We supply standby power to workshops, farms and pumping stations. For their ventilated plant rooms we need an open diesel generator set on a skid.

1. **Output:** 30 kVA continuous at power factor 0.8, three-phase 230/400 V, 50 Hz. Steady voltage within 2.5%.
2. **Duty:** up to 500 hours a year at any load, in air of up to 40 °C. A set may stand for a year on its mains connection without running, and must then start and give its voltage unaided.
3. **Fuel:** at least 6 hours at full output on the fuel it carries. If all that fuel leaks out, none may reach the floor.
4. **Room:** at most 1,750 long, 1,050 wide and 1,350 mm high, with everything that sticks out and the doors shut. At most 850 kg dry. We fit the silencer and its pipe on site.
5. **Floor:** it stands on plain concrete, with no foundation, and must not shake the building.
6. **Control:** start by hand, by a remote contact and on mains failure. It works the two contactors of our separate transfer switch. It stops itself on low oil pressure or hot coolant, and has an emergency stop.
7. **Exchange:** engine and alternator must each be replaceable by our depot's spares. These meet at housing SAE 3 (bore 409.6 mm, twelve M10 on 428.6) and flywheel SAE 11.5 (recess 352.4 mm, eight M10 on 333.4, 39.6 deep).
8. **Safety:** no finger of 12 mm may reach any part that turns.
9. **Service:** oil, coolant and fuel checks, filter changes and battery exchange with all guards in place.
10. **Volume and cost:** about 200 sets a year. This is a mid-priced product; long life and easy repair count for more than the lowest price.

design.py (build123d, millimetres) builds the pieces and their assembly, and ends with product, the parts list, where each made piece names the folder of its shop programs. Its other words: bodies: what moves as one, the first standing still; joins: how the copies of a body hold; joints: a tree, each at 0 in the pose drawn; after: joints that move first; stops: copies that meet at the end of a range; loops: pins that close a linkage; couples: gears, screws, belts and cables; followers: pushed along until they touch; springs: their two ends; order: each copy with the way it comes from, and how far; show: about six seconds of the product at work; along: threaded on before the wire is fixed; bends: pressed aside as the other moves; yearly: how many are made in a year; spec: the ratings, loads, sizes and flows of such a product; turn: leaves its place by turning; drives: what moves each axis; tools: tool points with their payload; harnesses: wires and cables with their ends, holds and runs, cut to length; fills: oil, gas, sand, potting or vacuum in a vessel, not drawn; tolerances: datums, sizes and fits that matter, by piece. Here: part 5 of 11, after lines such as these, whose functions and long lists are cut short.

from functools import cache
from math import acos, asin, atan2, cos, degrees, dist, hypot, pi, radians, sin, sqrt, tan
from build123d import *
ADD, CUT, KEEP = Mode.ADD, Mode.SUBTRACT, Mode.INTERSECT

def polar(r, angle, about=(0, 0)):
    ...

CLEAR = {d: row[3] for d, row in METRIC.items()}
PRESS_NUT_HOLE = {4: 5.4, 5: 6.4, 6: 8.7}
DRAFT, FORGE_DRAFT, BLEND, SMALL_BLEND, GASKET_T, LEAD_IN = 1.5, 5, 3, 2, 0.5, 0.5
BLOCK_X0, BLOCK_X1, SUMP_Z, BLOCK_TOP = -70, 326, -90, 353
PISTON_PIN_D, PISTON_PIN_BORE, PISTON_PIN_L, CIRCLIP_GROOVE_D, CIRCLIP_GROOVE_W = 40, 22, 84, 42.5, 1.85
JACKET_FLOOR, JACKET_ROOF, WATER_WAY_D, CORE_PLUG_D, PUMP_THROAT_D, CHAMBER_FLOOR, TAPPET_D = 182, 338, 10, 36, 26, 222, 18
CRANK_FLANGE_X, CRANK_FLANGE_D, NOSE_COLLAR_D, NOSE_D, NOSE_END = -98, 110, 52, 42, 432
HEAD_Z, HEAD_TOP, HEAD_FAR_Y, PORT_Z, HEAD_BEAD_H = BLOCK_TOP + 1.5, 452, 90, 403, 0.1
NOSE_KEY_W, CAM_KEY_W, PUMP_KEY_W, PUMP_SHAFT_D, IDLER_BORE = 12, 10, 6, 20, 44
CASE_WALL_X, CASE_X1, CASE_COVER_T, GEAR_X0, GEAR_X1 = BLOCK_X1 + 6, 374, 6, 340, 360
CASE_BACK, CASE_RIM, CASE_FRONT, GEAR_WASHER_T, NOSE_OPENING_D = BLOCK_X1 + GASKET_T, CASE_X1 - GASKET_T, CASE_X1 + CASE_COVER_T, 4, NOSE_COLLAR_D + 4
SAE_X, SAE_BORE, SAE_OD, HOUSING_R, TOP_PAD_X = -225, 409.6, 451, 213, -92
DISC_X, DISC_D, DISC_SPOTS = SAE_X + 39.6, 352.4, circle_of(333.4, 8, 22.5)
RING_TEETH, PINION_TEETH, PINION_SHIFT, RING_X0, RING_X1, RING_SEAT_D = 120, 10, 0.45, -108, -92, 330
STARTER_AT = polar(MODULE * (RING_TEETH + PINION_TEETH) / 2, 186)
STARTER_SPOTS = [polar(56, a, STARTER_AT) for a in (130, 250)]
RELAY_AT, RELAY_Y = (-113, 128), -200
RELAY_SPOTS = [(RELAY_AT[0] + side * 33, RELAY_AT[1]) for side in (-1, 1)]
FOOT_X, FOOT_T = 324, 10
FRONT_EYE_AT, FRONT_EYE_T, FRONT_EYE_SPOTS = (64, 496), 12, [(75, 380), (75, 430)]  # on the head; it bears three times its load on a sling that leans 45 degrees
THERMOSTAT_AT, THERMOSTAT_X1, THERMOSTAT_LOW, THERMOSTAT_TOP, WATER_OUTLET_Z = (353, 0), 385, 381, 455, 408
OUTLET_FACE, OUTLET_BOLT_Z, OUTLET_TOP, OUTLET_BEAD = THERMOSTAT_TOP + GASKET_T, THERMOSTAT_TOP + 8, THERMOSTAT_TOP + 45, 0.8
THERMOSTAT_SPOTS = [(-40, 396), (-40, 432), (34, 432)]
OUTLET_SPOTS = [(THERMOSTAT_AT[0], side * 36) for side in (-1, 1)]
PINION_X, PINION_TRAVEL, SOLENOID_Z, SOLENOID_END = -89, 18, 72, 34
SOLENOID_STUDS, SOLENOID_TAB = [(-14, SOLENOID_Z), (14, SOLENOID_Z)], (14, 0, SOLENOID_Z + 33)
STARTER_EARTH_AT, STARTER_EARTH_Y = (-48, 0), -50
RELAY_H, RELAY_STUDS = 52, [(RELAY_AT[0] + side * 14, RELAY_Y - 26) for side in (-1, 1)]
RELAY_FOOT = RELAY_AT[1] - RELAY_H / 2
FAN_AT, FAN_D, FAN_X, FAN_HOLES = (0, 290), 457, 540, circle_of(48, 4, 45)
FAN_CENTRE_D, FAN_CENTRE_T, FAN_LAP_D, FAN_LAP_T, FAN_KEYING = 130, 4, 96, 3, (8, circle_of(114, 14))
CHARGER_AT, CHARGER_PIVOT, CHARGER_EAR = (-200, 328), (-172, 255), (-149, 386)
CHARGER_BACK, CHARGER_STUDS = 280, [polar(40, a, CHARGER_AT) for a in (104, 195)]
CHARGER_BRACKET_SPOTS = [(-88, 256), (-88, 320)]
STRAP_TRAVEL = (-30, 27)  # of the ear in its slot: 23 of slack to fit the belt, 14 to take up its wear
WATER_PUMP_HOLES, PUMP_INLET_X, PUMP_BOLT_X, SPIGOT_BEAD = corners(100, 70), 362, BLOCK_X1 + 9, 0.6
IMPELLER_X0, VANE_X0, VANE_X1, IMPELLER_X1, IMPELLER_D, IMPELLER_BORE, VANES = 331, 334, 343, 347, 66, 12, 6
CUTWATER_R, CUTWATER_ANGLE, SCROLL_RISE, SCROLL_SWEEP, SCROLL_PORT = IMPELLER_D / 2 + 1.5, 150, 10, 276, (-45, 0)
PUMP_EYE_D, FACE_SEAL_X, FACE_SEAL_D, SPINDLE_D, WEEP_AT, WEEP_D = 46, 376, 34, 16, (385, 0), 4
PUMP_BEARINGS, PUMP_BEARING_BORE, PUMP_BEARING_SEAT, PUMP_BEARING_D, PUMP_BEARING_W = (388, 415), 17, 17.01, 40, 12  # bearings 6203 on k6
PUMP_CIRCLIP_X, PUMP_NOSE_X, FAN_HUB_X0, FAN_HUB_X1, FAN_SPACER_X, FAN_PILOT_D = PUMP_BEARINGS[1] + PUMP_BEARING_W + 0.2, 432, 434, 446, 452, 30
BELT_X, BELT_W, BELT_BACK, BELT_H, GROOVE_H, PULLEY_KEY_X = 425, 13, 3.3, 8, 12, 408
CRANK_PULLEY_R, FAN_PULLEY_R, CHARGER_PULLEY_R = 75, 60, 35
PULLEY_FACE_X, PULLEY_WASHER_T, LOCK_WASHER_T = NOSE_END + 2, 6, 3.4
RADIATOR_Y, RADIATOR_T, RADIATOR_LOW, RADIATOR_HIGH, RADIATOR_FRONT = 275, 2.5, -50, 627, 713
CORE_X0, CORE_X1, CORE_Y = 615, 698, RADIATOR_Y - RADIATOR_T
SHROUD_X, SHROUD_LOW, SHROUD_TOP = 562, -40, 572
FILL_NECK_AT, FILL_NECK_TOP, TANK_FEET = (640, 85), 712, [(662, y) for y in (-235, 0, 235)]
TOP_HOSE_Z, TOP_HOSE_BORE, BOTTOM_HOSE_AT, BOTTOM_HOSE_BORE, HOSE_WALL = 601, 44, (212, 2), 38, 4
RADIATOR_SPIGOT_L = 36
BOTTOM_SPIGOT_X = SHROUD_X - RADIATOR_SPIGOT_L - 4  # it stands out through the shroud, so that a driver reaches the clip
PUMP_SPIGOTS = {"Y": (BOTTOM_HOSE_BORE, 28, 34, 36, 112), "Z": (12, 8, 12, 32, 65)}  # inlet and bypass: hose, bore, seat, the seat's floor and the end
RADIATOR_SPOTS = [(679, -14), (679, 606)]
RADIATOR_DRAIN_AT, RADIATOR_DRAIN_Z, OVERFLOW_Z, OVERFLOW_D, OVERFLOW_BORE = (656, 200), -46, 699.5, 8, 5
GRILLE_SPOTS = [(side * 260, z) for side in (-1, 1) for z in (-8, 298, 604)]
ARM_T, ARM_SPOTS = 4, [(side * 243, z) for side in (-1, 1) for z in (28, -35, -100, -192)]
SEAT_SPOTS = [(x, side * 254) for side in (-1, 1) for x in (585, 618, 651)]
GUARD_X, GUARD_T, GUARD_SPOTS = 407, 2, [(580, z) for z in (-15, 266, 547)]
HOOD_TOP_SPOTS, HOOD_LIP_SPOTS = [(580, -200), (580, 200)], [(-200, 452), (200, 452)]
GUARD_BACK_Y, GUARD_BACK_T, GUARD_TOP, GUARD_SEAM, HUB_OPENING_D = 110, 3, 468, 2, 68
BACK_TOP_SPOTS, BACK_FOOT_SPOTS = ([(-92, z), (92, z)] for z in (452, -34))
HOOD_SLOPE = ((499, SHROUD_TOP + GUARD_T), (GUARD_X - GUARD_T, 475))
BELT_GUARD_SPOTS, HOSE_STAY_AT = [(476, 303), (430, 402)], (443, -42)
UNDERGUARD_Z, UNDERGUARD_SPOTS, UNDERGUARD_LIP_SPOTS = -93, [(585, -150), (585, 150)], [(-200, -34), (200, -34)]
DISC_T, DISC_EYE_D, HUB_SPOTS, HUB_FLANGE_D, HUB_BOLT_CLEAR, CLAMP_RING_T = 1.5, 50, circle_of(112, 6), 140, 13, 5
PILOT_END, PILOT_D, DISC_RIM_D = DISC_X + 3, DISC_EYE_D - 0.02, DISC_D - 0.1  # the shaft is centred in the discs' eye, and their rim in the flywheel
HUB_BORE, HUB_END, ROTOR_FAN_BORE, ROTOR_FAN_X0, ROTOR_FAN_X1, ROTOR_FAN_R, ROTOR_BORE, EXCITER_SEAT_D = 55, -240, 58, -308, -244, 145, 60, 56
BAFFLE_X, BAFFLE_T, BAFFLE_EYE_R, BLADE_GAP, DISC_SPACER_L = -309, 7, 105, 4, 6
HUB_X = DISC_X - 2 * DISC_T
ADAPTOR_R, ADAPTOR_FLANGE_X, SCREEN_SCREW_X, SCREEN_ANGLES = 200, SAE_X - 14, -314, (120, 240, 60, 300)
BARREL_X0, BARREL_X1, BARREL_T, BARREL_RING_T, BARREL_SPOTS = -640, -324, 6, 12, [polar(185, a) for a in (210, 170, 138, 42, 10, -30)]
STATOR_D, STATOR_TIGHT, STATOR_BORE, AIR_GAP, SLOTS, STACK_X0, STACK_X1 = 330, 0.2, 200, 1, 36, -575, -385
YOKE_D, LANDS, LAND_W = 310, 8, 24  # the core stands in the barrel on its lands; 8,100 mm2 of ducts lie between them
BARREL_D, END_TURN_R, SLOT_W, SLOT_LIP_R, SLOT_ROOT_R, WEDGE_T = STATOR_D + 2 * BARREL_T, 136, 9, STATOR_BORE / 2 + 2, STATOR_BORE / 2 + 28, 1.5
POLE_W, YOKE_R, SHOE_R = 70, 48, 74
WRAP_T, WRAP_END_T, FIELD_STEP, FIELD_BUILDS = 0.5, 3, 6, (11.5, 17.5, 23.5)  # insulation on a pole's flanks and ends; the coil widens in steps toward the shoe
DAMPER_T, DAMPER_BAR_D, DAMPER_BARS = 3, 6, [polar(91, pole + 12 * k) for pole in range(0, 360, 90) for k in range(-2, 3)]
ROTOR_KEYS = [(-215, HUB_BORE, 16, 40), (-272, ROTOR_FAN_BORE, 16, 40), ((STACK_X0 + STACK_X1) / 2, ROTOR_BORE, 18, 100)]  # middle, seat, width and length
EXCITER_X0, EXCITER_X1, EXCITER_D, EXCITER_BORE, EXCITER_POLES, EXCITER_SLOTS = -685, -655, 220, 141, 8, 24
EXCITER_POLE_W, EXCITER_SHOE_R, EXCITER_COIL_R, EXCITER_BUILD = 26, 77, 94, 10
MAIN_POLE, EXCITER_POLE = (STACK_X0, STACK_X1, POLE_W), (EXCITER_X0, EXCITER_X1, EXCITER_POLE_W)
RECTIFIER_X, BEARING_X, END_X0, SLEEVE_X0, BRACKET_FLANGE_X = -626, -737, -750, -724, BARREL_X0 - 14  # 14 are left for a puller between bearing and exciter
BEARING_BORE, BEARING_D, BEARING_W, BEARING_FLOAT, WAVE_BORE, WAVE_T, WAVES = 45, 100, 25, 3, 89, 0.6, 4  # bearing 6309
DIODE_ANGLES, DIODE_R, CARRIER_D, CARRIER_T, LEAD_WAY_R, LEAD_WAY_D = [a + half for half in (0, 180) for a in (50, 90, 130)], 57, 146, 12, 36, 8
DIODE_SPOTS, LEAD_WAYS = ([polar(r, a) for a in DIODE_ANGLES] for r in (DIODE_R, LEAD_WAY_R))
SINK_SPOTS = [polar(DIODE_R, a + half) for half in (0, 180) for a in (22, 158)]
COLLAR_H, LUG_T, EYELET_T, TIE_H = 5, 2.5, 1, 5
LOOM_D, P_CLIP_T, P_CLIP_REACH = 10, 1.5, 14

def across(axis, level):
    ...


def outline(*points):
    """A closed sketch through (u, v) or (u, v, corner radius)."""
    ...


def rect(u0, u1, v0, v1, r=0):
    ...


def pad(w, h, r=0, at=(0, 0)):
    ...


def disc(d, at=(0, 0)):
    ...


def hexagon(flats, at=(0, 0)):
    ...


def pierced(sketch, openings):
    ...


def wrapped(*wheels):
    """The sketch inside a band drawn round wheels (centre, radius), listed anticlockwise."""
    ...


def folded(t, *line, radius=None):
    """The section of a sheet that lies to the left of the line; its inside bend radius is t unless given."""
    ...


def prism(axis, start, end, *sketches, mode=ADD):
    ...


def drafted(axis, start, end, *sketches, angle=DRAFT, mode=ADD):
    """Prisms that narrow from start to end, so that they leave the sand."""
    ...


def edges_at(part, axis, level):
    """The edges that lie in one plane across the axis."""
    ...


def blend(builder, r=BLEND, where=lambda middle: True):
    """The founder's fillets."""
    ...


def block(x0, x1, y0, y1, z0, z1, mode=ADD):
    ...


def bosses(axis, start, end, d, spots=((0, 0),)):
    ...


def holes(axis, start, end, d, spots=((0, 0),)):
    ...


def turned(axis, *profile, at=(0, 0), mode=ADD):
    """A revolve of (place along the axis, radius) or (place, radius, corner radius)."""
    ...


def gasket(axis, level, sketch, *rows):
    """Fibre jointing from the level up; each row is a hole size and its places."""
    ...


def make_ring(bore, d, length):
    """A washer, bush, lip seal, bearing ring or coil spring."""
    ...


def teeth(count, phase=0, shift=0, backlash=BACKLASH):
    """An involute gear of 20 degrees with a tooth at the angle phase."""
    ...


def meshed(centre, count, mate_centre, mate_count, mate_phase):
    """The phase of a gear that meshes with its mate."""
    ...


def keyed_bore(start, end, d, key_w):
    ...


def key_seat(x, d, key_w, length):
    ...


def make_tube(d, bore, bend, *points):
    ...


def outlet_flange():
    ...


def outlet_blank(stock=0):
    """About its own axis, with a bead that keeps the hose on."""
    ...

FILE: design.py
def make_bypass_hose():
    return make_tube(19, 11.8, 0, (*THERMOSTAT_AT, FAN_AT[1] + 47), (*THERMOSTAT_AT, THERMOSTAT_LOW - 7))


def make_water_outlet():
    with BuildPart() as outlet:
        add(Pos(*THERMOSTAT_AT) * outlet_blank())
        prism("Z", OUTLET_FACE, TOP_HOSE_Z, outlet_flange(), mode=KEEP)
        holes("Z", OUTLET_FACE, OUTLET_BOLT_Z, CLEAR[6], OUTLET_SPOTS)
    return outlet.part


def make_lifting_eye():
    (y, z), faces = FRONT_EYE_AT, (BLOCK_X1, BLOCK_X1 + FRONT_EYE_T)
    inner, outer, foot = y - 14, y + 32, FRONT_EYE_SPOTS[0][1] - 20
    with BuildPart() as eye:
        prism("X", *faces, outline((inner, foot, 8), (outer, foot, 8), (outer, z + 32, 30), (y - 32, z + 32, 30), (y - 32, z - 14, 20), (inner, HEAD_TOP + 10, 12)))
        holes("X", *faces, 32, [FRONT_EYE_AT])
        holes("X", *faces, CLEAR[10], FRONT_EYE_SPOTS)
    return eye.part


def make_starter():
    """About its own axis."""
    ears, solenoid = [(y - STARTER_AT[0], z - STARTER_AT[1]) for y, z in STARTER_SPOTS], (0, SOLENOID_Z)
    with BuildPart() as starter:
        turned("X", (BLOCK_X0 - 3, 0), (BLOCK_X0 - 3, 37.95), (BLOCK_X0, 37.95), (BLOCK_X0, 43), (-38, 43), (-38, 40), (58, 40), (58, 45), (98, 45, 6), (98, 18), (106, 18, 3), (106, 0))
        prism("X", BLOCK_X0, BLOCK_X0 + 12, wrapped((ears[0], 12), (ears[1], 12), ((0, 0), 45)), wrapped(((0, 0), 30), (solenoid, 22)))
        turned("X", (BLOCK_X0, 0), (BLOCK_X0, 20), (-36, 21), (-36, 26), (-20, 26), (-20, 24), (-16, 24), (-16, 27), (-8, 27), (-8, 25.5), (-5, 25.5), (-5, 27), (4, 27), (4, 0), at=solenoid)
        block(BLOCK_X0, -38, -16, 16, 30, SOLENOID_Z)
        ties = [polar(48, a) for a in (112, 228)]
        bosses("X", -40, 102, 5, ties)
        for start, end in ((-48, -38), (80, 96)):
            bosses("X", start, end, 14, ties)
        bosses("Y", STARTER_EARTH_Y, 0, 16, [STARTER_EARTH_AT])
        bosses("Y", STARTER_EARTH_Y - 13, 0, 8, [STARTER_EARTH_AT])
        holes("X", BLOCK_X0 - 3, -20, 12.05)
        holes("X", BLOCK_X0, BLOCK_X0 + 12, CLEAR[10], ears)
    return starter.part


def make_solenoid_cap():
    with BuildPart() as cap:
        turned("X", (4, 0), (4, 26), (SOLENOID_END, 25, 4), (SOLENOID_END, 0), at=(0, SOLENOID_Z))
        prism("X", SOLENOID_END, SOLENOID_END + COLLAR_H, *[hexagon(13, spot) for spot in SOLENOID_STUDS])
        bosses("X", SOLENOID_END, SOLENOID_END + 23, 8, SOLENOID_STUDS[:1])
        block(SOLENOID_TAB[0], SOLENOID_TAB[0] + 10, -5, 5, SOLENOID_Z, SOLENOID_TAB[2] + 3)
    return cap.part


def make_starter_shaft():
    with BuildPart() as shaft:
        bosses("X", PINION_X - PINION_TRAVEL, -20, 12)
        bosses("X", PINION_X - PINION_TRAVEL - 4, PINION_X - PINION_TRAVEL, 16)
    return shaft.part


def make_starter_pinion():
    with BuildPart() as pinion:
        prism("X", PINION_X, BLOCK_X0 - 3, pierced(teeth(PINION_TEETH, meshed(STARTER_AT, PINION_TEETH, (0, 0), RING_TEETH, 0), PINION_SHIFT), [disc(12.05)]))
    return pinion.part


def make_start_relay():
    with BuildPart() as relay:
        prism("Y", RELAY_Y - 2, RELAY_Y, pad(80, 18, 6, RELAY_AT))
        prism("Y", RELAY_Y - 38, RELAY_Y, pad(50, RELAY_H, 6, RELAY_AT))
        turned("Y", (RELAY_Y - 38, 0), (RELAY_Y - 38, 20), (RELAY_Y - 44, 19, 2), (RELAY_Y - 44, 14), (RELAY_Y - 42, 13), (RELAY_Y - 42, 0), at=RELAY_AT)
        bosses("Z", RELAY_FOOT - COLLAR_H, RELAY_FOOT + RELAY_H + 8, 10, RELAY_STUDS)
        bosses("Z", RELAY_FOOT - 15, RELAY_FOOT, 6, RELAY_STUDS)
        holes("Y", RELAY_Y - 2, RELAY_Y, CLEAR[6], RELAY_SPOTS)
    return relay.part


# Belt drive and cooling


def belt_section(r, depth=BELT_H):
    top, narrow = r + BELT_BACK, BELT_W / 2 - depth * tan(radians(19))
    return (BELT_X - BELT_W / 2, top), (BELT_X + BELT_W / 2, top), (BELT_X + narrow, top - depth), (BELT_X - narrow, top - depth)


def make_belt():
    with BuildPart() as belt:
        band = across("X", BELT_X) * wrapped(((0, 0), CRANK_PULLEY_R), (FAN_AT, FAN_PULLEY_R), (CHARGER_AT, CHARGER_PULLEY_R))
        sweep(Rot(-90, 0, 0) * outline(*belt_section(CRANK_PULLEY_R)), band.outer_wire())
    return belt.part


def make_crank_pulley():
    rim = CRANK_PULLEY_R + BELT_BACK
    with BuildPart() as pulley:
        turned("X", (GEAR_X1, 0), (GEAR_X1, 28.5), (GEAR_X1 + 4, 30), (BELT_X - 11, 30, 3), (BELT_X - 11, rim), (BELT_X + 11, rim), (BELT_X + 11, 58), (PULLEY_FACE_X, 56), (PULLEY_FACE_X, 0))
        turned("X", *belt_section(CRANK_PULLEY_R, GROOVE_H), mode=CUT)
        keyed_bore(GEAR_X1, PULLEY_FACE_X, NOSE_D, NOSE_KEY_W)
    return pulley.part


def make_pulley_washer():
    return make_ring(17, 64, PULLEY_WASHER_T)


def make_fan_pulley():
    """Dished, so that the belt runs over the pump's front bearing."""
    rim = FAN_PULLEY_R + BELT_BACK
    with BuildPart() as pulley:
        turned("X", (BELT_X - 11, 37), (BELT_X - 11, rim), (BELT_X + 11, rim), (BELT_X + 11, 43, BLEND), (FAN_SPACER_X - 2, 43), (FAN_SPACER_X, 41),
               (FAN_SPACER_X, FAN_PILOT_D / 2), (FAN_HUB_X1, FAN_PILOT_D / 2), (FAN_HUB_X1, 37, 2))
        turned("X", *belt_section(FAN_PULLEY_R, GROOVE_H), mode=CUT)
        holes("X", FAN_HUB_X1, FAN_SPACER_X, CLEAR[8], FAN_HOLES)
    return pulley.part


def make_fan_spacer():
    with BuildPart() as spacer:
        turned("X", (FAN_SPACER_X + 6, 0), (FAN_SPACER_X + 6, FAN_PILOT_D / 2), (FAN_SPACER_X, FAN_PILOT_D / 2), (FAN_SPACER_X, 34), (FAN_X, 34), (FAN_X, 9.95), (FAN_X + FAN_CENTRE_T, 9.95), (FAN_X + FAN_CENTRE_T, 0))
        holes("X", BELT_X, FAN_X, CLEAR[8], FAN_HOLES)
    return spacer.part


def make_fan_centre():
    """The steel disc that the bolts clamp. The fan's hub is moulded over its rim, and through the holes there."""
    with BuildPart() as centre:
        bosses("X", FAN_X, FAN_X + FAN_CENTRE_T, FAN_CENTRE_D)
        for d, spots in ((20, [(0, 0)]), (CLEAR[8], FAN_HOLES), FAN_KEYING):
            holes("X", FAN_X, FAN_X + FAN_CENTRE_T, d, spots)
    return centre.part


def make_fan():
    """It turns with the crank, and blows from the engine through the radiator."""
    with BuildPart() as fan:
        for k in range(7):
            extrude(Rot(k * 360 / 7, 0, 0) * Pos(FAN_X + 18, 0, 60) * Rot(0, 0, 30) * pad(4, 78, 1.5), FAN_D / 2 - 60, dir=Plane(Rot(k * 360 / 7, 0, 0)).z_dir)
        prism("X", FAN_X - 20, FAN_X + 60, disc(FAN_D), mode=KEEP)
        bosses("X", FAN_X - FAN_LAP_T, FAN_X + 40, 150)
        holes("X", FAN_X + FAN_CENTRE_T + FAN_LAP_T, FAN_X + 40, 142)
        holes("X", FAN_X - FAN_LAP_T, FAN_X + 40, FAN_LAP_D)
        add(make_fan_centre(), mode=CUT)
    return fan.part


def water_pump_flange():
    return rect(-69, 62, -55, 47, 12)


def scroll():
    """It widens from the cutwater the way the impeller turns, and leaves on a tangent for the port into the block."""
    wall = [polar(CUTWATER_R + SCROLL_RISE * k / 4, CUTWATER_ANGLE - SCROLL_SWEEP * k / 4) for k in range(5)]
    port = [polar(PUMP_THROAT_D / 2, a, SCROLL_PORT) for a in (224, 165, 106)]
    return Face(Wire([Edge.make_three_point_arc(*wall[:3]), Edge.make_three_point_arc(*wall[2:]), Edge.make_line(wall[-1], port[0]), Edge.make_three_point_arc(*port), Edge.make_line(port[-1], wall[0])]))


def make_water_pump_gasket():
    return gasket("X", BLOCK_X1, pierced(water_pump_flange(), [scroll()]), (CLEAR[8], WATER_PUMP_HOLES))


@cache
def water_pump_skin():
    with BuildPart() as barrel:
        turned("X", (CASE_BACK, 0), (CASE_BACK, 31.8), (380, 30, 10), (392, 27, 10), (PUMP_NOSE_X, 26), (PUMP_NOSE_X, 0))
    with BuildPart() as skin:
        add(barrel.part, rotation=(180, 0, 0))
        drafted("X", CASE_BACK, PUMP_INLET_X + 23, rect(0, 54, -23, 23, 6))
        drafted("X", CASE_BACK, THERMOSTAT_AT[0] + 12, rect(-12, 12, 0, 44.5, 2.5))
        blend(skin)
        drafted("X", CASE_BACK, 350, wrapped(((0, -4), 46.5), (SCROLL_PORT, 19)))
        drafted("X", CASE_BACK, PUMP_BOLT_X, water_pump_flange())
        blend(skin, SMALL_BLEND)
    return skin.part


def water_pump_bores():
    """Diameter, mouth and floor of the impeller's eye, the seal's seat and the bearings' seat."""
    return (PUMP_EYE_D, VANE_X1 + 0.5, FACE_SEAL_X), (FACE_SEAL_D, FACE_SEAL_X, PUMP_BEARINGS[0]), (PUMP_BEARING_D, PUMP_NOSE_X, PUMP_BEARINGS[0])


def make_water_pump():
    with BuildPart() as body:
        add(water_pump_skin())
        prism("X", CASE_BACK, VANE_X1 + 0.5, scroll(), mode=CUT)
        for d, *ends in water_pump_bores():
            holes("X", *ends, d)
        chamfer(edges_at(body, "X", PUMP_NOSE_X).sort_by(SortBy.LENGTH)[0], 0.8)
        holes("X", PUMP_CIRCLIP_X, PUMP_CIRCLIP_X + CIRCLIP_GROOVE_W, CIRCLIP_GROOVE_D)
        for (axis, (_, bore, seat_d, floor, end)), x in zip(PUMP_SPIGOTS.items(), (PUMP_INLET_X, THERMOSTAT_AT[0])):
            holes(axis, 0, end, bore, [(x, 0)])
            holes(axis, floor, end, seat_d, [(x, 0)])
        holes("Z", -PUMP_BEARING_D, 0, WEEP_D, [WEEP_AT])  # lets out what passes the seal
        holes("X", BLOCK_X1, PUMP_BOLT_X, CLEAR[8], WATER_PUMP_HOLES)
    return body.part


def make_pump_spigot(axis):
    """Pressed into the body, whose axis lies at z = 0; a bead keeps the hose on."""
    hose, bore, seat_d, floor, end = PUMP_SPIGOTS[axis]
    tight, r = seat_d / 2 + 0.03, hose / 2
    with BuildPart() as spigot:
        turned("Z", (-floor, 0), (-floor, tight - 0.4), (-floor - 1.5, tight), (4 - end, tight), (4 - end, r + SPIGOT_BEAD), (2.5 - end, r + SPIGOT_BEAD), (-end, r - 0.5), (-end, 0))
        bosses("Z", -floor - 20, 4 - end, hose)
        holes("Z", -floor, -end, bore)
    return spigot.part


def make_water_pump_shaft(stock=0):
    """The seats of impeller, seal, rear bearing, front bearing and hub, each with its shoulder."""
    impeller, seal, bearing, hub, end = IMPELLER_BORE / 2 + 0.025, SPINDLE_D / 2, PUMP_BEARING_SEAT / 2 + stock, SPINDLE_D / 2 + 0.025, FAN_SPACER_X + 4
    with BuildPart() as shaft:
        turned("X", (IMPELLER_X0, 0), (IMPELLER_X0, impeller - 0.5), (IMPELLER_X0 + 1.5, impeller), (IMPELLER_X1, impeller), (IMPELLER_X1, seal - 0.5), (IMPELLER_X1 + 2, seal), (WEEP_AT[0], seal),
               (PUMP_BEARINGS[0] - 1, bearing), (FAN_HUB_X0, bearing), (FAN_HUB_X0, hub), (end - 1.5, hub), (end, hub - 0.5), (end, 0))
        bosses("X", PUMP_BEARINGS[0] + PUMP_BEARING_W, PUMP_BEARINGS[1], 22)
    return shaft.part


def impeller_vane():
    """Swept back against the turn."""
    line = [polar(r, angle) for r, angle in ((16, 0), (24, 24), (IMPELLER_D / 2 - 2.5, 42))]
    return Face(Wire([Edge.make_three_point_arc(*line)]).offset_2d(1.6))


@cache
def impeller_casting():
    with BuildPart() as impeller:
        turned("X", (IMPELLER_X0, 0), (IMPELLER_X0, IMPELLER_D / 2), (VANE_X0, IMPELLER_D / 2), (VANE_X0, 10.5, 2), (IMPELLER_X1, 10), (IMPELLER_X1, 0))
        prism("X", VANE_X0, VANE_X1, *spokes(impeller_vane(), VANES))
        blend(impeller, 1)
    return impeller.part


def make_impeller():
    with BuildPart() as impeller:
        add(impeller_casting())
        holes("X", IMPELLER_X0, IMPELLER_X1, IMPELLER_BORE)
    return impeller.part


def make_face_seal():
    """The cup, whose spring presses a carbon ring on the turning seat."""
    r = FACE_SEAL_D / 2 + 0.06
    with BuildPart() as seal:
        turned("Z", (-9, 9.5), (-9, 13), (-7, 13), (-7, 15.5), (-0.5, 15.5), (-0.5, 19), (0, 19), (0, r), (6, r, 1), (6, 9.5))
    return seal.part


def make_face_seal_seat():
    r = SPINDLE_D / 2 - 0.05
    with BuildPart() as ring:
        turned("Z", (-14, r), (-14, 15, 1), (-9, 15), (-9, 9), (2, 9), (2, r))
    return ring.part


def make_fan_hub():
    pilot, end = FAN_PILOT_D / 2 - 0.03, FAN_SPACER_X + 4
    with BuildPart() as hub:
        turned("X", (FAN_HUB_X0, SPINDLE_D / 2), (FAN_HUB_X0, 33), (FAN_HUB_X1, 33), (FAN_HUB_X1, pilot), (end - 1, pilot), (end, pilot - 1), (end, SPINDLE_D / 2))
        holes("X", FAN_HUB_X0, FAN_HUB_X1, 8, FAN_HOLES)
    return hub.part


def make_charging_alternator():
    with BuildPart() as case:
        turned("X", (318, 0), (318, 59, 5), (THERMOSTAT_X1 - 1, 59, 10), (THERMOSTAT_X1 - 1, 22), (404, 20), (404, 0), at=CHARGER_AT)
        for start, end in ((322, 342), (358, 374)):
            prism("X", start, end, *[Pos(*CHARGER_AT) * Rot(0, 0, a) * pad(14, 7, 0, (59, 0)) for a in range(0, 360, 15)], mode=CUT)
        prism("X", BLOCK_X1 + 10, THERMOSTAT_X1, wrapped((CHARGER_PIVOT, 12), (CHARGER_AT, 24)))
        prism("X", THERMOSTAT_X1 - 14, THERMOSTAT_X1, wrapped((CHARGER_EAR, 10), (CHARGER_AT, 24)))
        holes("X", BLOCK_X1, THERMOSTAT_X1, 10.5, [CHARGER_PIVOT])
        holes("X", THERMOSTAT_X1 - 14, THERMOSTAT_X1, 8, [CHARGER_EAR])
        holes("X", 340, 404, 17.05, [CHARGER_AT])
    return case.part


def make_charger_cover():
    with BuildPart() as cover:
        turned("X", (CHARGER_BACK, 0), (CHARGER_BACK, 55, 8), (318, 56), (318, 0), at=CHARGER_AT)
        bosses("X", CHARGER_BACK - COLLAR_H, CHARGER_BACK, 11, CHARGER_STUDS)
        bosses("X", CHARGER_BACK - 18, CHARGER_BACK, 6, CHARGER_STUDS)
    return cover.part


def make_charger_pulley():
    with BuildPart() as pulley:
        bosses("X", BELT_X - 10, BELT_X + 10, 2 * (CHARGER_PULLEY_R + BELT_BACK))
        turned("X", *belt_section(CHARGER_PULLEY_R, GROOVE_H), mode=CUT)
        bosses("X", 340, BELT_X, 17)
        prism("X", BELT_X + 10, BELT_X + 20, hexagon(24))
    return pulley.part


def make_charger_bracket():
    with BuildPart() as bracket:
        prism("X", BLOCK_X1, BLOCK_X1 + 10, outline((-72, 241, 6), (-72, 335, 6), (-106, 335, 6), (-136, 267, 10), (-186, 267, 10), (-186, 241, 10)))
        holes("X", BLOCK_X1, BLOCK_X1 + 10, CLEAR[8], CHARGER_BRACKET_SPOTS)
        holes("X", BLOCK_X1, BLOCK_X1 + 10, 10, [CHARGER_PIVOT])
    return bracket.part


def make_tension_strap():
    root, ear = Vector(THERMOSTAT_SPOTS[0]), Vector(CHARGER_EAR)
    slack, tight = (tuple(ear + (ear - root).normalized() * travel)[:2] for travel in STRAP_TRAVEL)
    with BuildPart() as strap:
        prism("X", THERMOSTAT_X1, THERMOSTAT_X1 + 6, wrapped((THERMOSTAT_SPOTS[0], 12), (tight, 12)))
        prism("X", THERMOSTAT_X1, THERMOSTAT_X1 + 6, disc(CLEAR[8], THERMOSTAT_SPOTS[0]), wrapped((slack, CLEAR[8] / 2), (tight, CLEAR[8] / 2)), mode=CUT)
    return strap.part


def make_radiator_arm(side):
    inner = RADIATOR_Y - ARM_T
    with BuildPart() as arm:
        prism("Y", inner, RADIATOR_Y, outline((FOOT_X + 12, -206), (667, -70), (667, RADIATOR_LOW - 10), (GUARD_X - 4, RADIATOR_LOW - 10), (GUARD_X - 4, 44, 6), (FOOT_X + 12, 44)))
        prism("Z", -206, 44, folded(ARM_T, (FOOT_X + 12, RADIATOR_Y), (FOOT_X, RADIATOR_Y), (FOOT_X, 225)))
        prism("X", SHROUD_X + 6, 667, folded(ARM_T, (RADIATOR_Y, RADIATOR_LOW - 12), (RADIATOR_Y, RADIATOR_LOW), (241, RADIATOR_LOW)))
        block(GUARD_X - 6, SHROUD_X + 2, inner, RADIATOR_Y, RADIATOR_LOW - 12, RADIATOR_LOW)
        holes("X", FOOT_X, FOOT_X + ARM_T, CLEAR[10], ARM_SPOTS[4:])
        holes("Z", RADIATOR_LOW - ARM_T, RADIATOR_LOW, 7.5, SEAT_SPOTS[3:])
        if side < 0:
            mirror(about=Plane.XZ, mode=Mode.REPLACE)
    return arm.part


def make_radiator_side(side):
    low, edge = RADIATOR_LOW + 7, RADIATOR_FRONT - 8
    with BuildPart() as plate:
        prism("Y", CORE_Y, RADIATOR_Y, outline((SHROUD_X + 6, low), (edge, low), (edge, RADIATOR_HIGH), (640, RADIATOR_HIGH), (640, SHROUD_TOP), (SHROUD_X + 6, SHROUD_TOP)))
        prism("Z", low, RADIATOR_HIGH, folded(RADIATOR_T, (RADIATOR_FRONT, 250), (RADIATOR_FRONT, RADIATOR_Y), (edge, RADIATOR_Y)))
        prism("X", SHROUD_X + 6, edge, folded(RADIATOR_T, (241, RADIATOR_LOW), (RADIATOR_Y, RADIATOR_LOW), (RADIATOR_Y, low)))
        holes("Y", CORE_Y, RADIATOR_Y, CLEAR[8], RADIATOR_SPOTS)
        holes("Y", CORE_Y, RADIATOR_Y, CLEAR[6], GUARD_SPOTS)
        holes("X", RADIATOR_FRONT - RADIATOR_T, RADIATOR_FRONT, PRESS_NUT_HOLE[6], GRILLE_SPOTS[3:])
        holes("Z", RADIATOR_LOW, RADIATOR_LOW + RADIATOR_T, PRESS_NUT_HOLE[6], SEAT_SPOTS[3:])
        if side < 0:
            mirror(about=Plane.XZ, mode=Mode.REPLACE)
    return plate.part


def make_radiator():
    with BuildPart() as radiator:
        passages = [rect(12 * k - 4.5, 12 * k + 4.5, z, z + 176) for k in range(-21, 22) for z in (35, 213, 391)]  # fins between the tubes
        prism("X", CORE_X0 + 8, CORE_X1 - 8, pierced(rect(-262, 262, 30, SHROUD_TOP), passages))
        prism("Y", -CORE_Y, CORE_Y, rect(CORE_X0, CORE_X1, -38, 30, 5), rect(CORE_X0, CORE_X1, SHROUD_TOP, RADIATOR_HIGH, 3))
        prism("Y", 16 - CORE_Y, CORE_Y - 16, rect(CORE_X0 + 2, CORE_X1 - 2, -36, 28, 3), rect(CORE_X0 + 2, CORE_X1 - 2, SHROUD_TOP + 2, RADIATOR_HIGH - 2, 2), mode=CUT)
        for spot, d, end in (((0, TOP_HOSE_Z), TOP_HOSE_BORE, CORE_X0 - RADIATOR_SPIGOT_L), (BOTTOM_HOSE_AT, BOTTOM_HOSE_BORE, BOTTOM_SPIGOT_X)):
            bosses("X", end, CORE_X0, d, [spot])
            turned("X", (end, 0), (end, d / 2), (end + 3, d / 2 + SPIGOT_BEAD), (end + 5, d / 2 + SPIGOT_BEAD), (end + 5, 0), at=spot)
            holes("X", end, CORE_X0 + 3, d - 4, [spot])
        prism("Z", 28, SHROUD_TOP + 2, *[pad(60, 1.8, 0, ((CORE_X0 + CORE_X1) / 2, 12 * k + 6)) for k in range(-21, 21)], mode=CUT)
        holes("Z", RADIATOR_HIGH - 3, RADIATOR_HIGH, 16, TANK_FEET)
        bosses("Z", RADIATOR_DRAIN_Z, -37, 26, [RADIATOR_DRAIN_AT])
        holes("Z", RADIATOR_DRAIN_Z, 0, 16, [RADIATOR_DRAIN_AT])  # M16 x 1.5
        for side in (-1, 1):
            holes("Y", side * CORE_Y, side * (CORE_Y - 15), 8, RADIATOR_SPOTS)
    return radiator.part


def make_expansion_tank():
    with BuildPart() as tank:
        block(610, 696, -262, 262, 644, 695)
        fillet(tank.edges(), 8)
        prism("Z", 666, 670, rect(604, 702, -268, 268, 12))
        prism("Z", RADIATOR_HIGH, 645, *[pad(36, 40, 3, spot) for spot in TANK_FEET])
        bosses("Z", 694, FILL_NECK_TOP, 40, [FILL_NECK_AT])
        bosses("Y", FILL_NECK_AT[1], FILL_NECK_AT[1] + 45, OVERFLOW_BORE, [(FILL_NECK_AT[0], OVERFLOW_Z)])
        holes("Y", FILL_NECK_AT[1], FILL_NECK_AT[1] + 45, 3.5, [(FILL_NECK_AT[0], OVERFLOW_Z)])
        prism("Y", -254, 254, rect(613, 693, 647, 692, 5), mode=CUT)
        holes("Z", RADIATOR_HIGH, 648, 16, TANK_FEET)
        holes("Z", 690, FILL_NECK_TOP, 32, [FILL_NECK_AT])
    return tank.part


def make_overflow_hose():
    (x, y), down = FILL_NECK_AT, (RADIATOR_SPOTS[0][0] - P_CLIP_REACH, RADIATOR_Y + P_CLIP_T + OVERFLOW_D / 2)
    return make_tube(OVERFLOW_D, OVERFLOW_BORE - 0.3, 20, (x, y + 25, OVERFLOW_Z), (x, y + 70, OVERFLOW_Z), (*down, OVERFLOW_Z), (*down, RADIATOR_LOW))


def make_radiator_cap():
    with BuildPart() as cap:
        turned("Z", (-8, 0), (-8, 28), (1, 28, 3), (4, 20), (4, 0))
        prism("Z", -5, -2, pad(72, 18, 6))
        holes("Z", -8, 0, 40)
    return cap.part


def make_shroud():
    low, relief = SHROUD_LOW, 2 * RADIATOR_T + 0.5
    with BuildPart() as shroud:
        prism("Z", low + relief, SHROUD_TOP - relief, folded(RADIATOR_T, (CORE_X0, CORE_Y), (SHROUD_X, CORE_Y), (SHROUD_X, -CORE_Y), (CORE_X0, -CORE_Y)))
        prism("Y", relief - CORE_Y, CORE_Y - relief, folded(RADIATOR_T, (CORE_X0, SHROUD_TOP), (SHROUD_X, SHROUD_TOP), (SHROUD_X, low), (CORE_X0, low)))
        holes("X", SHROUD_X, SHROUD_X + RADIATOR_T, FAN_D + 20, [FAN_AT])
        holes("X", SHROUD_X, SHROUD_X + RADIATOR_T, BOTTOM_HOSE_BORE + 8, [BOTTOM_HOSE_AT])
        holes("Y", -CORE_Y, CORE_Y, PRESS_NUT_HOLE[5], GUARD_SPOTS)
        holes("Z", SHROUD_TOP - RADIATOR_T, SHROUD_TOP, PRESS_NUT_HOLE[5], HOOD_TOP_SPOTS)
        holes("Z", low, low + RADIATOR_T, PRESS_NUT_HOLE[5], UNDERGUARD_SPOTS)
    return shroud.part


def make_grille():
    slots = [pad(8, 130, 0, (12 * k, 96 + 137 * row)) for k in range(-20, 21) for row in range(4)]
    with BuildPart() as grille:
        prism("X", RADIATOR_FRONT, RADIATOR_FRONT + 1.5, pierced(rect(-272, 272, RADIATOR_LOW + 7, RADIATOR_HIGH, 4), slots + [disc(7.5, spot) for spot in GRILLE_SPOTS]))
    return grille.part


def guard_passages():
    """Place, height of the tongue and opening: for the charging alternator's shaft over its whole swing, and for the bottom hose."""
    along = degrees(atan2(CHARGER_AT[1] - CHARGER_PIVOT[1], CHARGER_AT[0] - CHARGER_PIVOT[0])) - 90
    return [(CHARGER_AT, 44, wrapped(*[(polar(swing, along, CHARGER_AT), 11) for swing in (-8, 14)])),
            ((BOTTOM_HOSE_AT[0], FAN_AT[1]), 70, disc(56, (BOTTOM_HOSE_AT[0], FAN_AT[1])))]


def make_guard_back():
    """It shuts the belt off from the engine's side, and stays the top of the radiator on the cylinder head through the hood."""
    back, front = GUARD_X, GUARD_X + GUARD_BACK_T
    with BuildPart() as plate:
        prism("X", back, front, rect(-GUARD_BACK_Y, GUARD_BACK_Y, RADIATOR_LOW + 2, GUARD_TOP, 4))
        for (y, z), height, opening in guard_passages():
            prism("X", back, front, rect(*sorted((0, y)), z - height / 2, z + height / 2, 3))
            prism("X", back, front, opening, mode=CUT)
        holes("X", back, front, HUB_OPENING_D, [(0, 0), FAN_AT])
        holes("X", back, front, CLEAR[8], THERMOSTAT_SPOTS[1:])
        holes("X", back, front, PRESS_NUT_HOLE[5], BACK_TOP_SPOTS + BACK_FOOT_SPOTS)
    return plate.part


def make_fan_guard(side):
    outer, edge = RADIATOR_Y + GUARD_T, GUARD_X + 6
    long_slots = [(557 - 11.5 * k, 140 + 38 * row + 19 * (k % 2)) for k in range(12) for row in range(11)]
    slots = [pad(7, 34, 0, (x, z)) for x, z in long_slots if z < min(x + 22, 530) and x > 435 and all(abs(x - u) > 12 or abs(z - v) > 26 for u, v in BELT_GUARD_SPOTS)]
    slots += [pad(7, 15, 0, (557 - 11.5 * k, -12 + 19 * row)) for k in range(12) for row in range(7) if k < 9 or row > 3]
    fixings = [disc(6, spot) for spot in GUARD_SPOTS] + [disc(CLEAR[8], spot) for spot in BELT_GUARD_SPOTS if side < 0]
    (y, z), tongue_h, opening = guard_passages()[side > 0]
    with BuildPart() as guard:
        prism("Z", RADIATOR_LOW + 2, GUARD_TOP, folded(GUARD_T, (edge, outer), (GUARD_X, outer), (GUARD_X, GUARD_BACK_Y + GUARD_SEAM)))  # closes on the guard's back
        holes("X", GUARD_X, GUARD_X + GUARD_T, PRESS_NUT_HOLE[5], [HOOD_LIP_SPOTS[1], UNDERGUARD_LIP_SPOTS[1]])
        prism("Y", RADIATOR_Y, outer, pierced(outline((edge, RADIATOR_LOW), (592, RADIATOR_LOW), (592, SHROUD_TOP - 0.5), (501, SHROUD_TOP - 0.5), (edge, 478)), slots + fixings))
        if side < 0:
            mirror(about=Plane.XZ, mode=Mode.REPLACE)
        for sketch in (pad(2 * (abs(y) + GUARD_SEAM), tongue_h + 2 * GUARD_SEAM, 5, (0, z)), opening):
            prism("X", GUARD_X, GUARD_X + GUARD_T, sketch, mode=CUT)
    return guard.part


def make_guard_hood():
    high, low = HOOD_SLOPE
    slope = Pos(*low) * Rot(0, 0, degrees(atan2(high[1] - low[1], high[0] - low[0])))
    with BuildPart() as hood:
        prism("Y", -RADIATOR_Y - GUARD_T, RADIATOR_Y + GUARD_T, folded(GUARD_T, (592, high[1]), high, low, (low[0], 442)))
        for y in (-258, -164, -44, 76, 170):
            prism("Y", y, y + 88, *[slope * pad(7, 10, 0, (20 + 16 * k, 0)) for k in range(7)], mode=CUT)
        holes("Z", SHROUD_TOP, high[1], 6, HOOD_TOP_SPOTS)
        holes("X", low[0], GUARD_X, 6, HOOD_LIP_SPOTS + BACK_TOP_SPOTS)
    return hood.part

def make_underguard():
    """It shuts belt and fan off from below, between the radiator's arms."""
    half, front = RADIATOR_Y - ARM_T - 2, 600
    with BuildPart() as guard:
        prism("Y", -half, half, folded(GUARD_T, (front, SHROUD_LOW), (540, SHROUD_LOW), (487, UNDERGUARD_Z), (GUARD_X, UNDERGUARD_Z), (GUARD_X, -20)))
        prism("Z", SHROUD_LOW - GUARD_T, SHROUD_LOW, *[rect(SHROUD_X, front, side * 236, side * half) for side in (-1, 1)], mode=CUT)
        holes("X", GUARD_X - GUARD_T, GUARD_X, 72)
        holes("X", GUARD_X - GUARD_T, GUARD_X, 6, UNDERGUARD_LIP_SPOTS + BACK_FOOT_SPOTS)
        holes("Z", SHROUD_LOW - GUARD_T, SHROUD_LOW, 6, UNDERGUARD_SPOTS)
    return guard.part


def make_hose_stay():
    (x, y), top = HOSE_STAY_AT, TOP_HOSE_Z - 28
    with BuildPart() as stay:
        prism("X", x - 14, x + 14, folded(GUARD_T, (y + 12, top), (y - 20, top), (y - 20, 490)))
        prism("Y", y - 20, y, outline(*HOOD_SLOPE, (HOOD_SLOPE[0][0], HOOD_SLOPE[1][1])), mode=CUT)
        holes("Z", top - GUARD_T, top, PRESS_NUT_HOLE[5], [HOSE_STAY_AT])
    return stay.part


def make_hose_p_clip():
    with BuildPart() as clip:
        prism("X", -8, 8, disc(55), rect(HOSE_STAY_AT[1] - 9, 0, -28, -26))
        holes("X", -8, 8, TOP_HOSE_BORE + 2 * HOSE_WALL)
        holes("Z", -28, -26, CLEAR[5], [(0, HOSE_STAY_AT[1])])
    return clip.part


def make_belt_guard():
    face, top = -RADIATOR_Y - 2 * GUARD_T, 414
    slots = [pad(7, 34, 0, (402 + 11.5 * k, 372 - 38 * row)) for k in range(5) for row in range(5)]
    with BuildPart() as guard:
        prism("Y", face, face + GUARD_T, pierced(outline((362, 125, 8), (488, 125, 8), (488, top, 8), (GUARD_X - 2, top), (GUARD_X - 2, top - 8), (350, top - 8), (350, 260, 8)), slots))
        prism("X", 350, GUARD_X - 5, folded(GUARD_T, (-170, top), (face, top), (face, top - 8)))
        holes("Y", face, face + GUARD_T, CLEAR[8], BELT_GUARD_SPOTS)
    return guard.part


def make_top_hose():
    return make_tube(TOP_HOSE_BORE + 2 * HOSE_WALL, TOP_HOSE_BORE, 48, (*THERMOSTAT_AT, THERMOSTAT_TOP + 15), (*THERMOSTAT_AT, TOP_HOSE_Z), (CORE_X0 - 3, 0, TOP_HOSE_Z))


def make_bottom_hose():
    (y, z), high = BOTTOM_HOSE_AT, FAN_AT[1]
    return make_tube(BOTTOM_HOSE_BORE + 2 * HOSE_WALL, BOTTOM_HOSE_BORE, 40, (PUMP_INLET_X, 82, high), (PUMP_INLET_X, y, high), (480, y, high), (480, y, z), (SHROUD_X - 5, y, z))


# Alternator


def spokes(sketch, count):
    return [Rot(0, 0, k * 360 / count) * sketch for k in range(count)]


def hub_holes(eye):
    return [disc(eye), *[disc(HUB_BOLT_CLEAR, spot) for spot in HUB_SPOTS]]


@cache
def make_coupling_disc(stock=0):
    with BuildPart() as plate:
        prism("X", -DISC_T, 0, pierced(disc(DISC_RIM_D + 2 * stock), [*hub_holes(DISC_EYE_D - 2 * stock), *[disc(CLEAR[10], spot) for spot in DISC_SPOTS]]))  # SAE disc 11.5
    return plate.part


def make_clamp_ring():
    """It spreads the bolts' grip over the thin discs."""
    with BuildPart() as ring:
        prism("X", DISC_X, DISC_X + CLAMP_RING_T, pierced(disc(HUB_FLANGE_D), hub_holes(DISC_EYE_D + 6)))
    return ring.part


def make_coupling_hub():
    with BuildPart() as hub:
        turned("X", (HUB_X, 0), (HUB_X, HUB_FLANGE_D / 2), (HUB_X - 20, HUB_FLANGE_D / 2), (HUB_X - 20, 45, 4), (HUB_END, 45), (HUB_END, 0))
        keyed_bore(HUB_END, HUB_X, *ROTOR_KEYS[0][1:3])
        holes("X", HUB_X - 20, HUB_X, 12, HUB_SPOTS)
    return hub.part


def rotor_seats():
    """Free end, shoulder and diameter of the seats of discs, hub, fan, core, exciter and bearing 6309."""
    return [(PILOT_END, HUB_X - 1, PILOT_D), (HUB_X - 1, HUB_END, HUB_BORE + 0.06), (HUB_END, ROTOR_FAN_X0, ROTOR_FAN_BORE + 0.08), (STACK_X0, STACK_X1, ROTOR_BORE + 0.1),
            (BEARING_X + BEARING_W, RECTIFIER_X, EXCITER_SEAT_D + 0.1), (BEARING_X, BEARING_X + BEARING_W, BEARING_BORE + 0.01)]


def make_rotor_shaft(stock=0):
    with BuildPart() as shaft:
        bosses("X", STACK_X1, ROTOR_FAN_X0, 70)
        bosses("X", RECTIFIER_X, STACK_X0, ROTOR_BORE - 0.9)
        for end, shoulder, d in rotor_seats():
            lead = end + (2 + 4 * stock) * (1 if shoulder > end else -1)
            turned("X", (end, 0), (end, d / 2 - 0.5), (lead, d / 2 + stock), (shoulder, d / 2 + stock), (shoulder, 0))
        for key in ROTOR_KEYS:
            key_seat(*key)
    return shaft.part


@cache
def rotor_fan_casting():
    back = ROTOR_FAN_X1 - 6
    with BuildPart() as fan:
        turned("X", (ROTOR_FAN_X1, 0), (ROTOR_FAN_X1, ROTOR_FAN_R), (back, ROTOR_FAN_R - 0.2), (back, 45, 6), (ROTOR_FAN_X0, 43), (ROTOR_FAN_X0, 0))
        drafted("X", back, BAFFLE_X + BLADE_GAP, *spokes(rect(85, ROTOR_FAN_R - 2, -3.2, 3.2, 3), 11))
        blend(fan)
    return fan.part


def make_rotor_fan():
    with BuildPart() as fan:
        add(rotor_fan_casting())
        keyed_bore(ROTOR_FAN_X0, ROTOR_FAN_X1, *ROTOR_KEYS[1][1:3])
    return fan.part


def rotor_section(start, end):
    shoe = (disc(STATOR_BORE - 2 * AIR_GAP) & rect(SHOE_R, 110, -61, 61)).face()
    prism("X", start, end, pad(2 * YOKE_R, 2 * YOKE_R), *spokes(rect(YOKE_R, SHOE_R, -POLE_W / 2, POLE_W / 2), 4), *spokes(shoe, 4))
    holes("X", start, end, DAMPER_BAR_D + 0.1, DAMPER_BARS)


def make_rotor_core():
    with BuildPart() as core:
        rotor_section(STACK_X0 + DAMPER_T, STACK_X1 - DAMPER_T)
        keyed_bore(STACK_X0, STACK_X1, *ROTOR_KEYS[2][1:3])
    return core.part


@cache
def make_damper_plate():
    """With the bars it holds the core together, and forms the damper cage."""
    with BuildPart() as plate:
        rotor_section(0, DAMPER_T)
        keyed_bore(0, DAMPER_T, ROTOR_BORE + 1, ROTOR_KEYS[2][2])
    return plate.part


@cache
def make_damper_bar():
    with BuildPart() as bar:
        bosses("X", STACK_X0, STACK_X1, DAMPER_BAR_D)
    return bar.part


def round_pole(pole, build):
    """The turn that lies so far out from a pole's insulation."""
    (x0, x1, width), r = pole, WRAP_END_T + build
    return pad(x1 - x0 + 2 * r, width + 2 * (WRAP_T + build), r, ((x0 + x1) / 2, 0))


def pole_wrap(pole, low, high, build):
    """Aramid paper, wound round the pole, padded to a radius at its ends and turned out as a cuff under and over the coil."""
    x0, x1, width = pole
    prism("Z", low, high, round_pole(pole, 0))
    for z in (low, high - WRAP_T):
        prism("Z", z, z + WRAP_T, round_pole(pole, build[z > low] + WRAP_T))
    block(x0, x1, -width / 2, width / 2, low, high, CUT)


@cache
def make_pole_insulation():
    with BuildPart() as wrap:
        pole_wrap(MAIN_POLE, YOKE_R, SHOE_R, FIELD_BUILDS[::2])
    return wrap.part


@cache
def make_field_coil():
    """Neighbouring poles are wound in opposite senses."""
    with BuildPart() as coil:
        for k, build in enumerate(FIELD_BUILDS):
            prism("Z", YOKE_R + WRAP_T + k * FIELD_STEP, SHOE_R - WRAP_T, round_pole(MAIN_POLE, build))
        prism("Z", YOKE_R, SHOE_R, round_pole(MAIN_POLE, 0), mode=CUT)
    return coil.part


def stator_slots(inner=SLOT_LIP_R):
    return spokes(rect(inner, SLOT_ROOT_R, -SLOT_W / 2, SLOT_W / 2), SLOTS)


@cache
def make_slot_wedge():
    """Driven in under the teeth's lips, it keeps the turns in their slot."""
    with BuildPart() as wedge:
        prism("X", STACK_X0 - 2, STACK_X1 + 2, pad(SLOT_W, WEDGE_T, 0, (0, SLOT_LIP_R + WEDGE_T / 2)))
    return wedge.part


def make_stator_core(stock=0):
    with BuildPart() as core:
        prism("X", STACK_X0, STACK_X1, disc(YOKE_D), *[Rot(0, 0, 180 / LANDS) * land for land in spokes(pad(40, LAND_W, 0, (YOKE_D / 2, 0)), LANDS)])
        prism("X", STACK_X0, STACK_X1, pierced(disc(STATOR_D + STATOR_TIGHT + 2 * stock), [disc(STATOR_BORE), *stator_slots()]), mode=KEEP)
        prism("X", STACK_X0, STACK_X1, *spokes(pad(6, 3, 0, (STATOR_BORE / 2, 0)), SLOTS), mode=CUT)
    return core.part


def end_turns(x0, x1, inner, outer, overhang):
    for start, end in ((x0 - overhang, x0 - 3), (x1 + 3, x1 + overhang)):
        turned("X", (start, inner, 2), (start, outer, overhang / 4), (end, outer, overhang / 4), (end, inner, 2))


def make_stator_winding():
    with BuildPart() as winding:
        end_turns(STACK_X0, STACK_X1, SLOT_LIP_R + WEDGE_T + 1, END_TURN_R, 46)
        prism("X", STACK_X0 - 12, STACK_X1 + 12, *stator_slots(SLOT_LIP_R + WEDGE_T))  # with their paper liners
    return winding.part


def exciter_slots():
    return spokes(rect(52, 67, -3, 3), EXCITER_SLOTS)


def make_exciter_rotor_core():
    with BuildPart() as core:
        prism("X", EXCITER_X0, EXCITER_X1, pierced(disc(EXCITER_BORE - 1), [disc(EXCITER_SEAT_D), *exciter_slots()]))
        prism("X", EXCITER_X0, EXCITER_X1, *spokes(rect(66, 72, -1, 1), EXCITER_SLOTS), mode=CUT)
    return core.part


def make_exciter_winding():
    with BuildPart() as winding:
        end_turns(EXCITER_X0, EXCITER_X1, 48, 68.5, 13)
        prism("X", EXCITER_X0 - 7, EXCITER_X1 + 7, *exciter_slots())  # with their paper liners
    return winding.part


def make_exciter_stator_core():
    half = [(104, EXCITER_POLE_W / 2), (EXCITER_SHOE_R, EXCITER_POLE_W / 2), (EXCITER_SHOE_R, 20), (60, 20)]
    pole = outline(*[(r, -v) for r, v in half[::-1]], *half)
    with BuildPart() as core:
        prism("X", EXCITER_X0, EXCITER_X1, pierced(disc(EXCITER_D + 0.2), [disc(196)]), *spokes(pole, EXCITER_POLES))
        holes("X", EXCITER_X0, EXCITER_X1, EXCITER_BORE)
    return core.part


@cache
def make_exciter_pole_insulation():
    with BuildPart() as wrap:
        pole_wrap(EXCITER_POLE, EXCITER_SHOE_R, EXCITER_COIL_R, (EXCITER_BUILD, EXCITER_BUILD))
    return wrap.part


@cache
def make_exciter_coil():
    """Neighbouring poles are wound in opposite senses."""
    with BuildPart() as coil:
        prism("Z", EXCITER_SHOE_R + WRAP_T, EXCITER_COIL_R - WRAP_T, pierced(round_pole(EXCITER_POLE, EXCITER_BUILD), [round_pole(EXCITER_POLE, 0)]))
    return coil.part


def make_rectifier_carrier():
    with BuildPart() as carrier:
        bosses("X", RECTIFIER_X - CARRIER_T, RECTIFIER_X, CARRIER_D)
        for d, spots in ((EXCITER_SEAT_D, [(0, 0)]), (LEAD_WAY_D, DIODE_SPOTS + LEAD_WAYS), (5, SINK_SPOTS)):
            holes("X", RECTIFIER_X - CARRIER_T, RECTIFIER_X, d, spots)
    return carrier.part


@cache
def make_diode_plate():
    with BuildPart() as plate:
        prism("X", RECTIFIER_X, RECTIFIER_X + 4, pierced(disc(CARRIER_D), [disc(82), *[disc(6, spot) for spot in DIODE_SPOTS], *[disc(CLEAR[5], spot) for spot in SINK_SPOTS]]))
        block(RECTIFIER_X, RECTIFIER_X + 4, -80, 80, -80, 6, CUT)
    return plate.part


@cache
def make_diode():
    with BuildPart() as diode:
        turned("Z", (-10, 0), (-10, 3), (0, 3), (0, 6), (10, 6), (10, 1.5), (17, 1.5), (17, 0))
        prism("Z", 0, 4, hexagon(14))
    return diode.part


def make_varistor():
    """It bridges the two diode plates."""
    face, eyes = RECTIFIER_X + 4, SINK_SPOTS[1:3]
    middle = (eyes[0][0], 0)
    with BuildPart() as varistor:
        turned("X", (face + 0.5, 0), (face + 0.5, 11, 2), (face + 6, 11, 2), (face + 6, 0), at=middle)
        prism("X", face, face + EYELET_T, *[pierced(wrapped((eye, 4.5), ((eye[0], 0.4 * eye[1]), 1.5)), [disc(CLEAR[5], eye)]) for eye in eyes])
    return varistor.part


def adaptor_outside():
    """From the spigot of SAE adaptor 3 to the barrel's."""
    front, rear = SAE_BORE / 2 - 0.05, STATOR_D / 2 - 0.05
    return [(SAE_X + 5, front - 1), (SAE_X + 4, front), (SAE_X, front), (SAE_X, SAE_OD / 2), (ADAPTOR_FLANGE_X, SAE_OD / 2), (ADAPTOR_FLANGE_X, ADAPTOR_R + 2), (ADAPTOR_FLANGE_X - 2, ADAPTOR_R),
            (BARREL_X1, ADAPTOR_R), (BARREL_X1, rear), (BARREL_X1 - 4, rear), (BARREL_X1 - 5, rear - 1)]
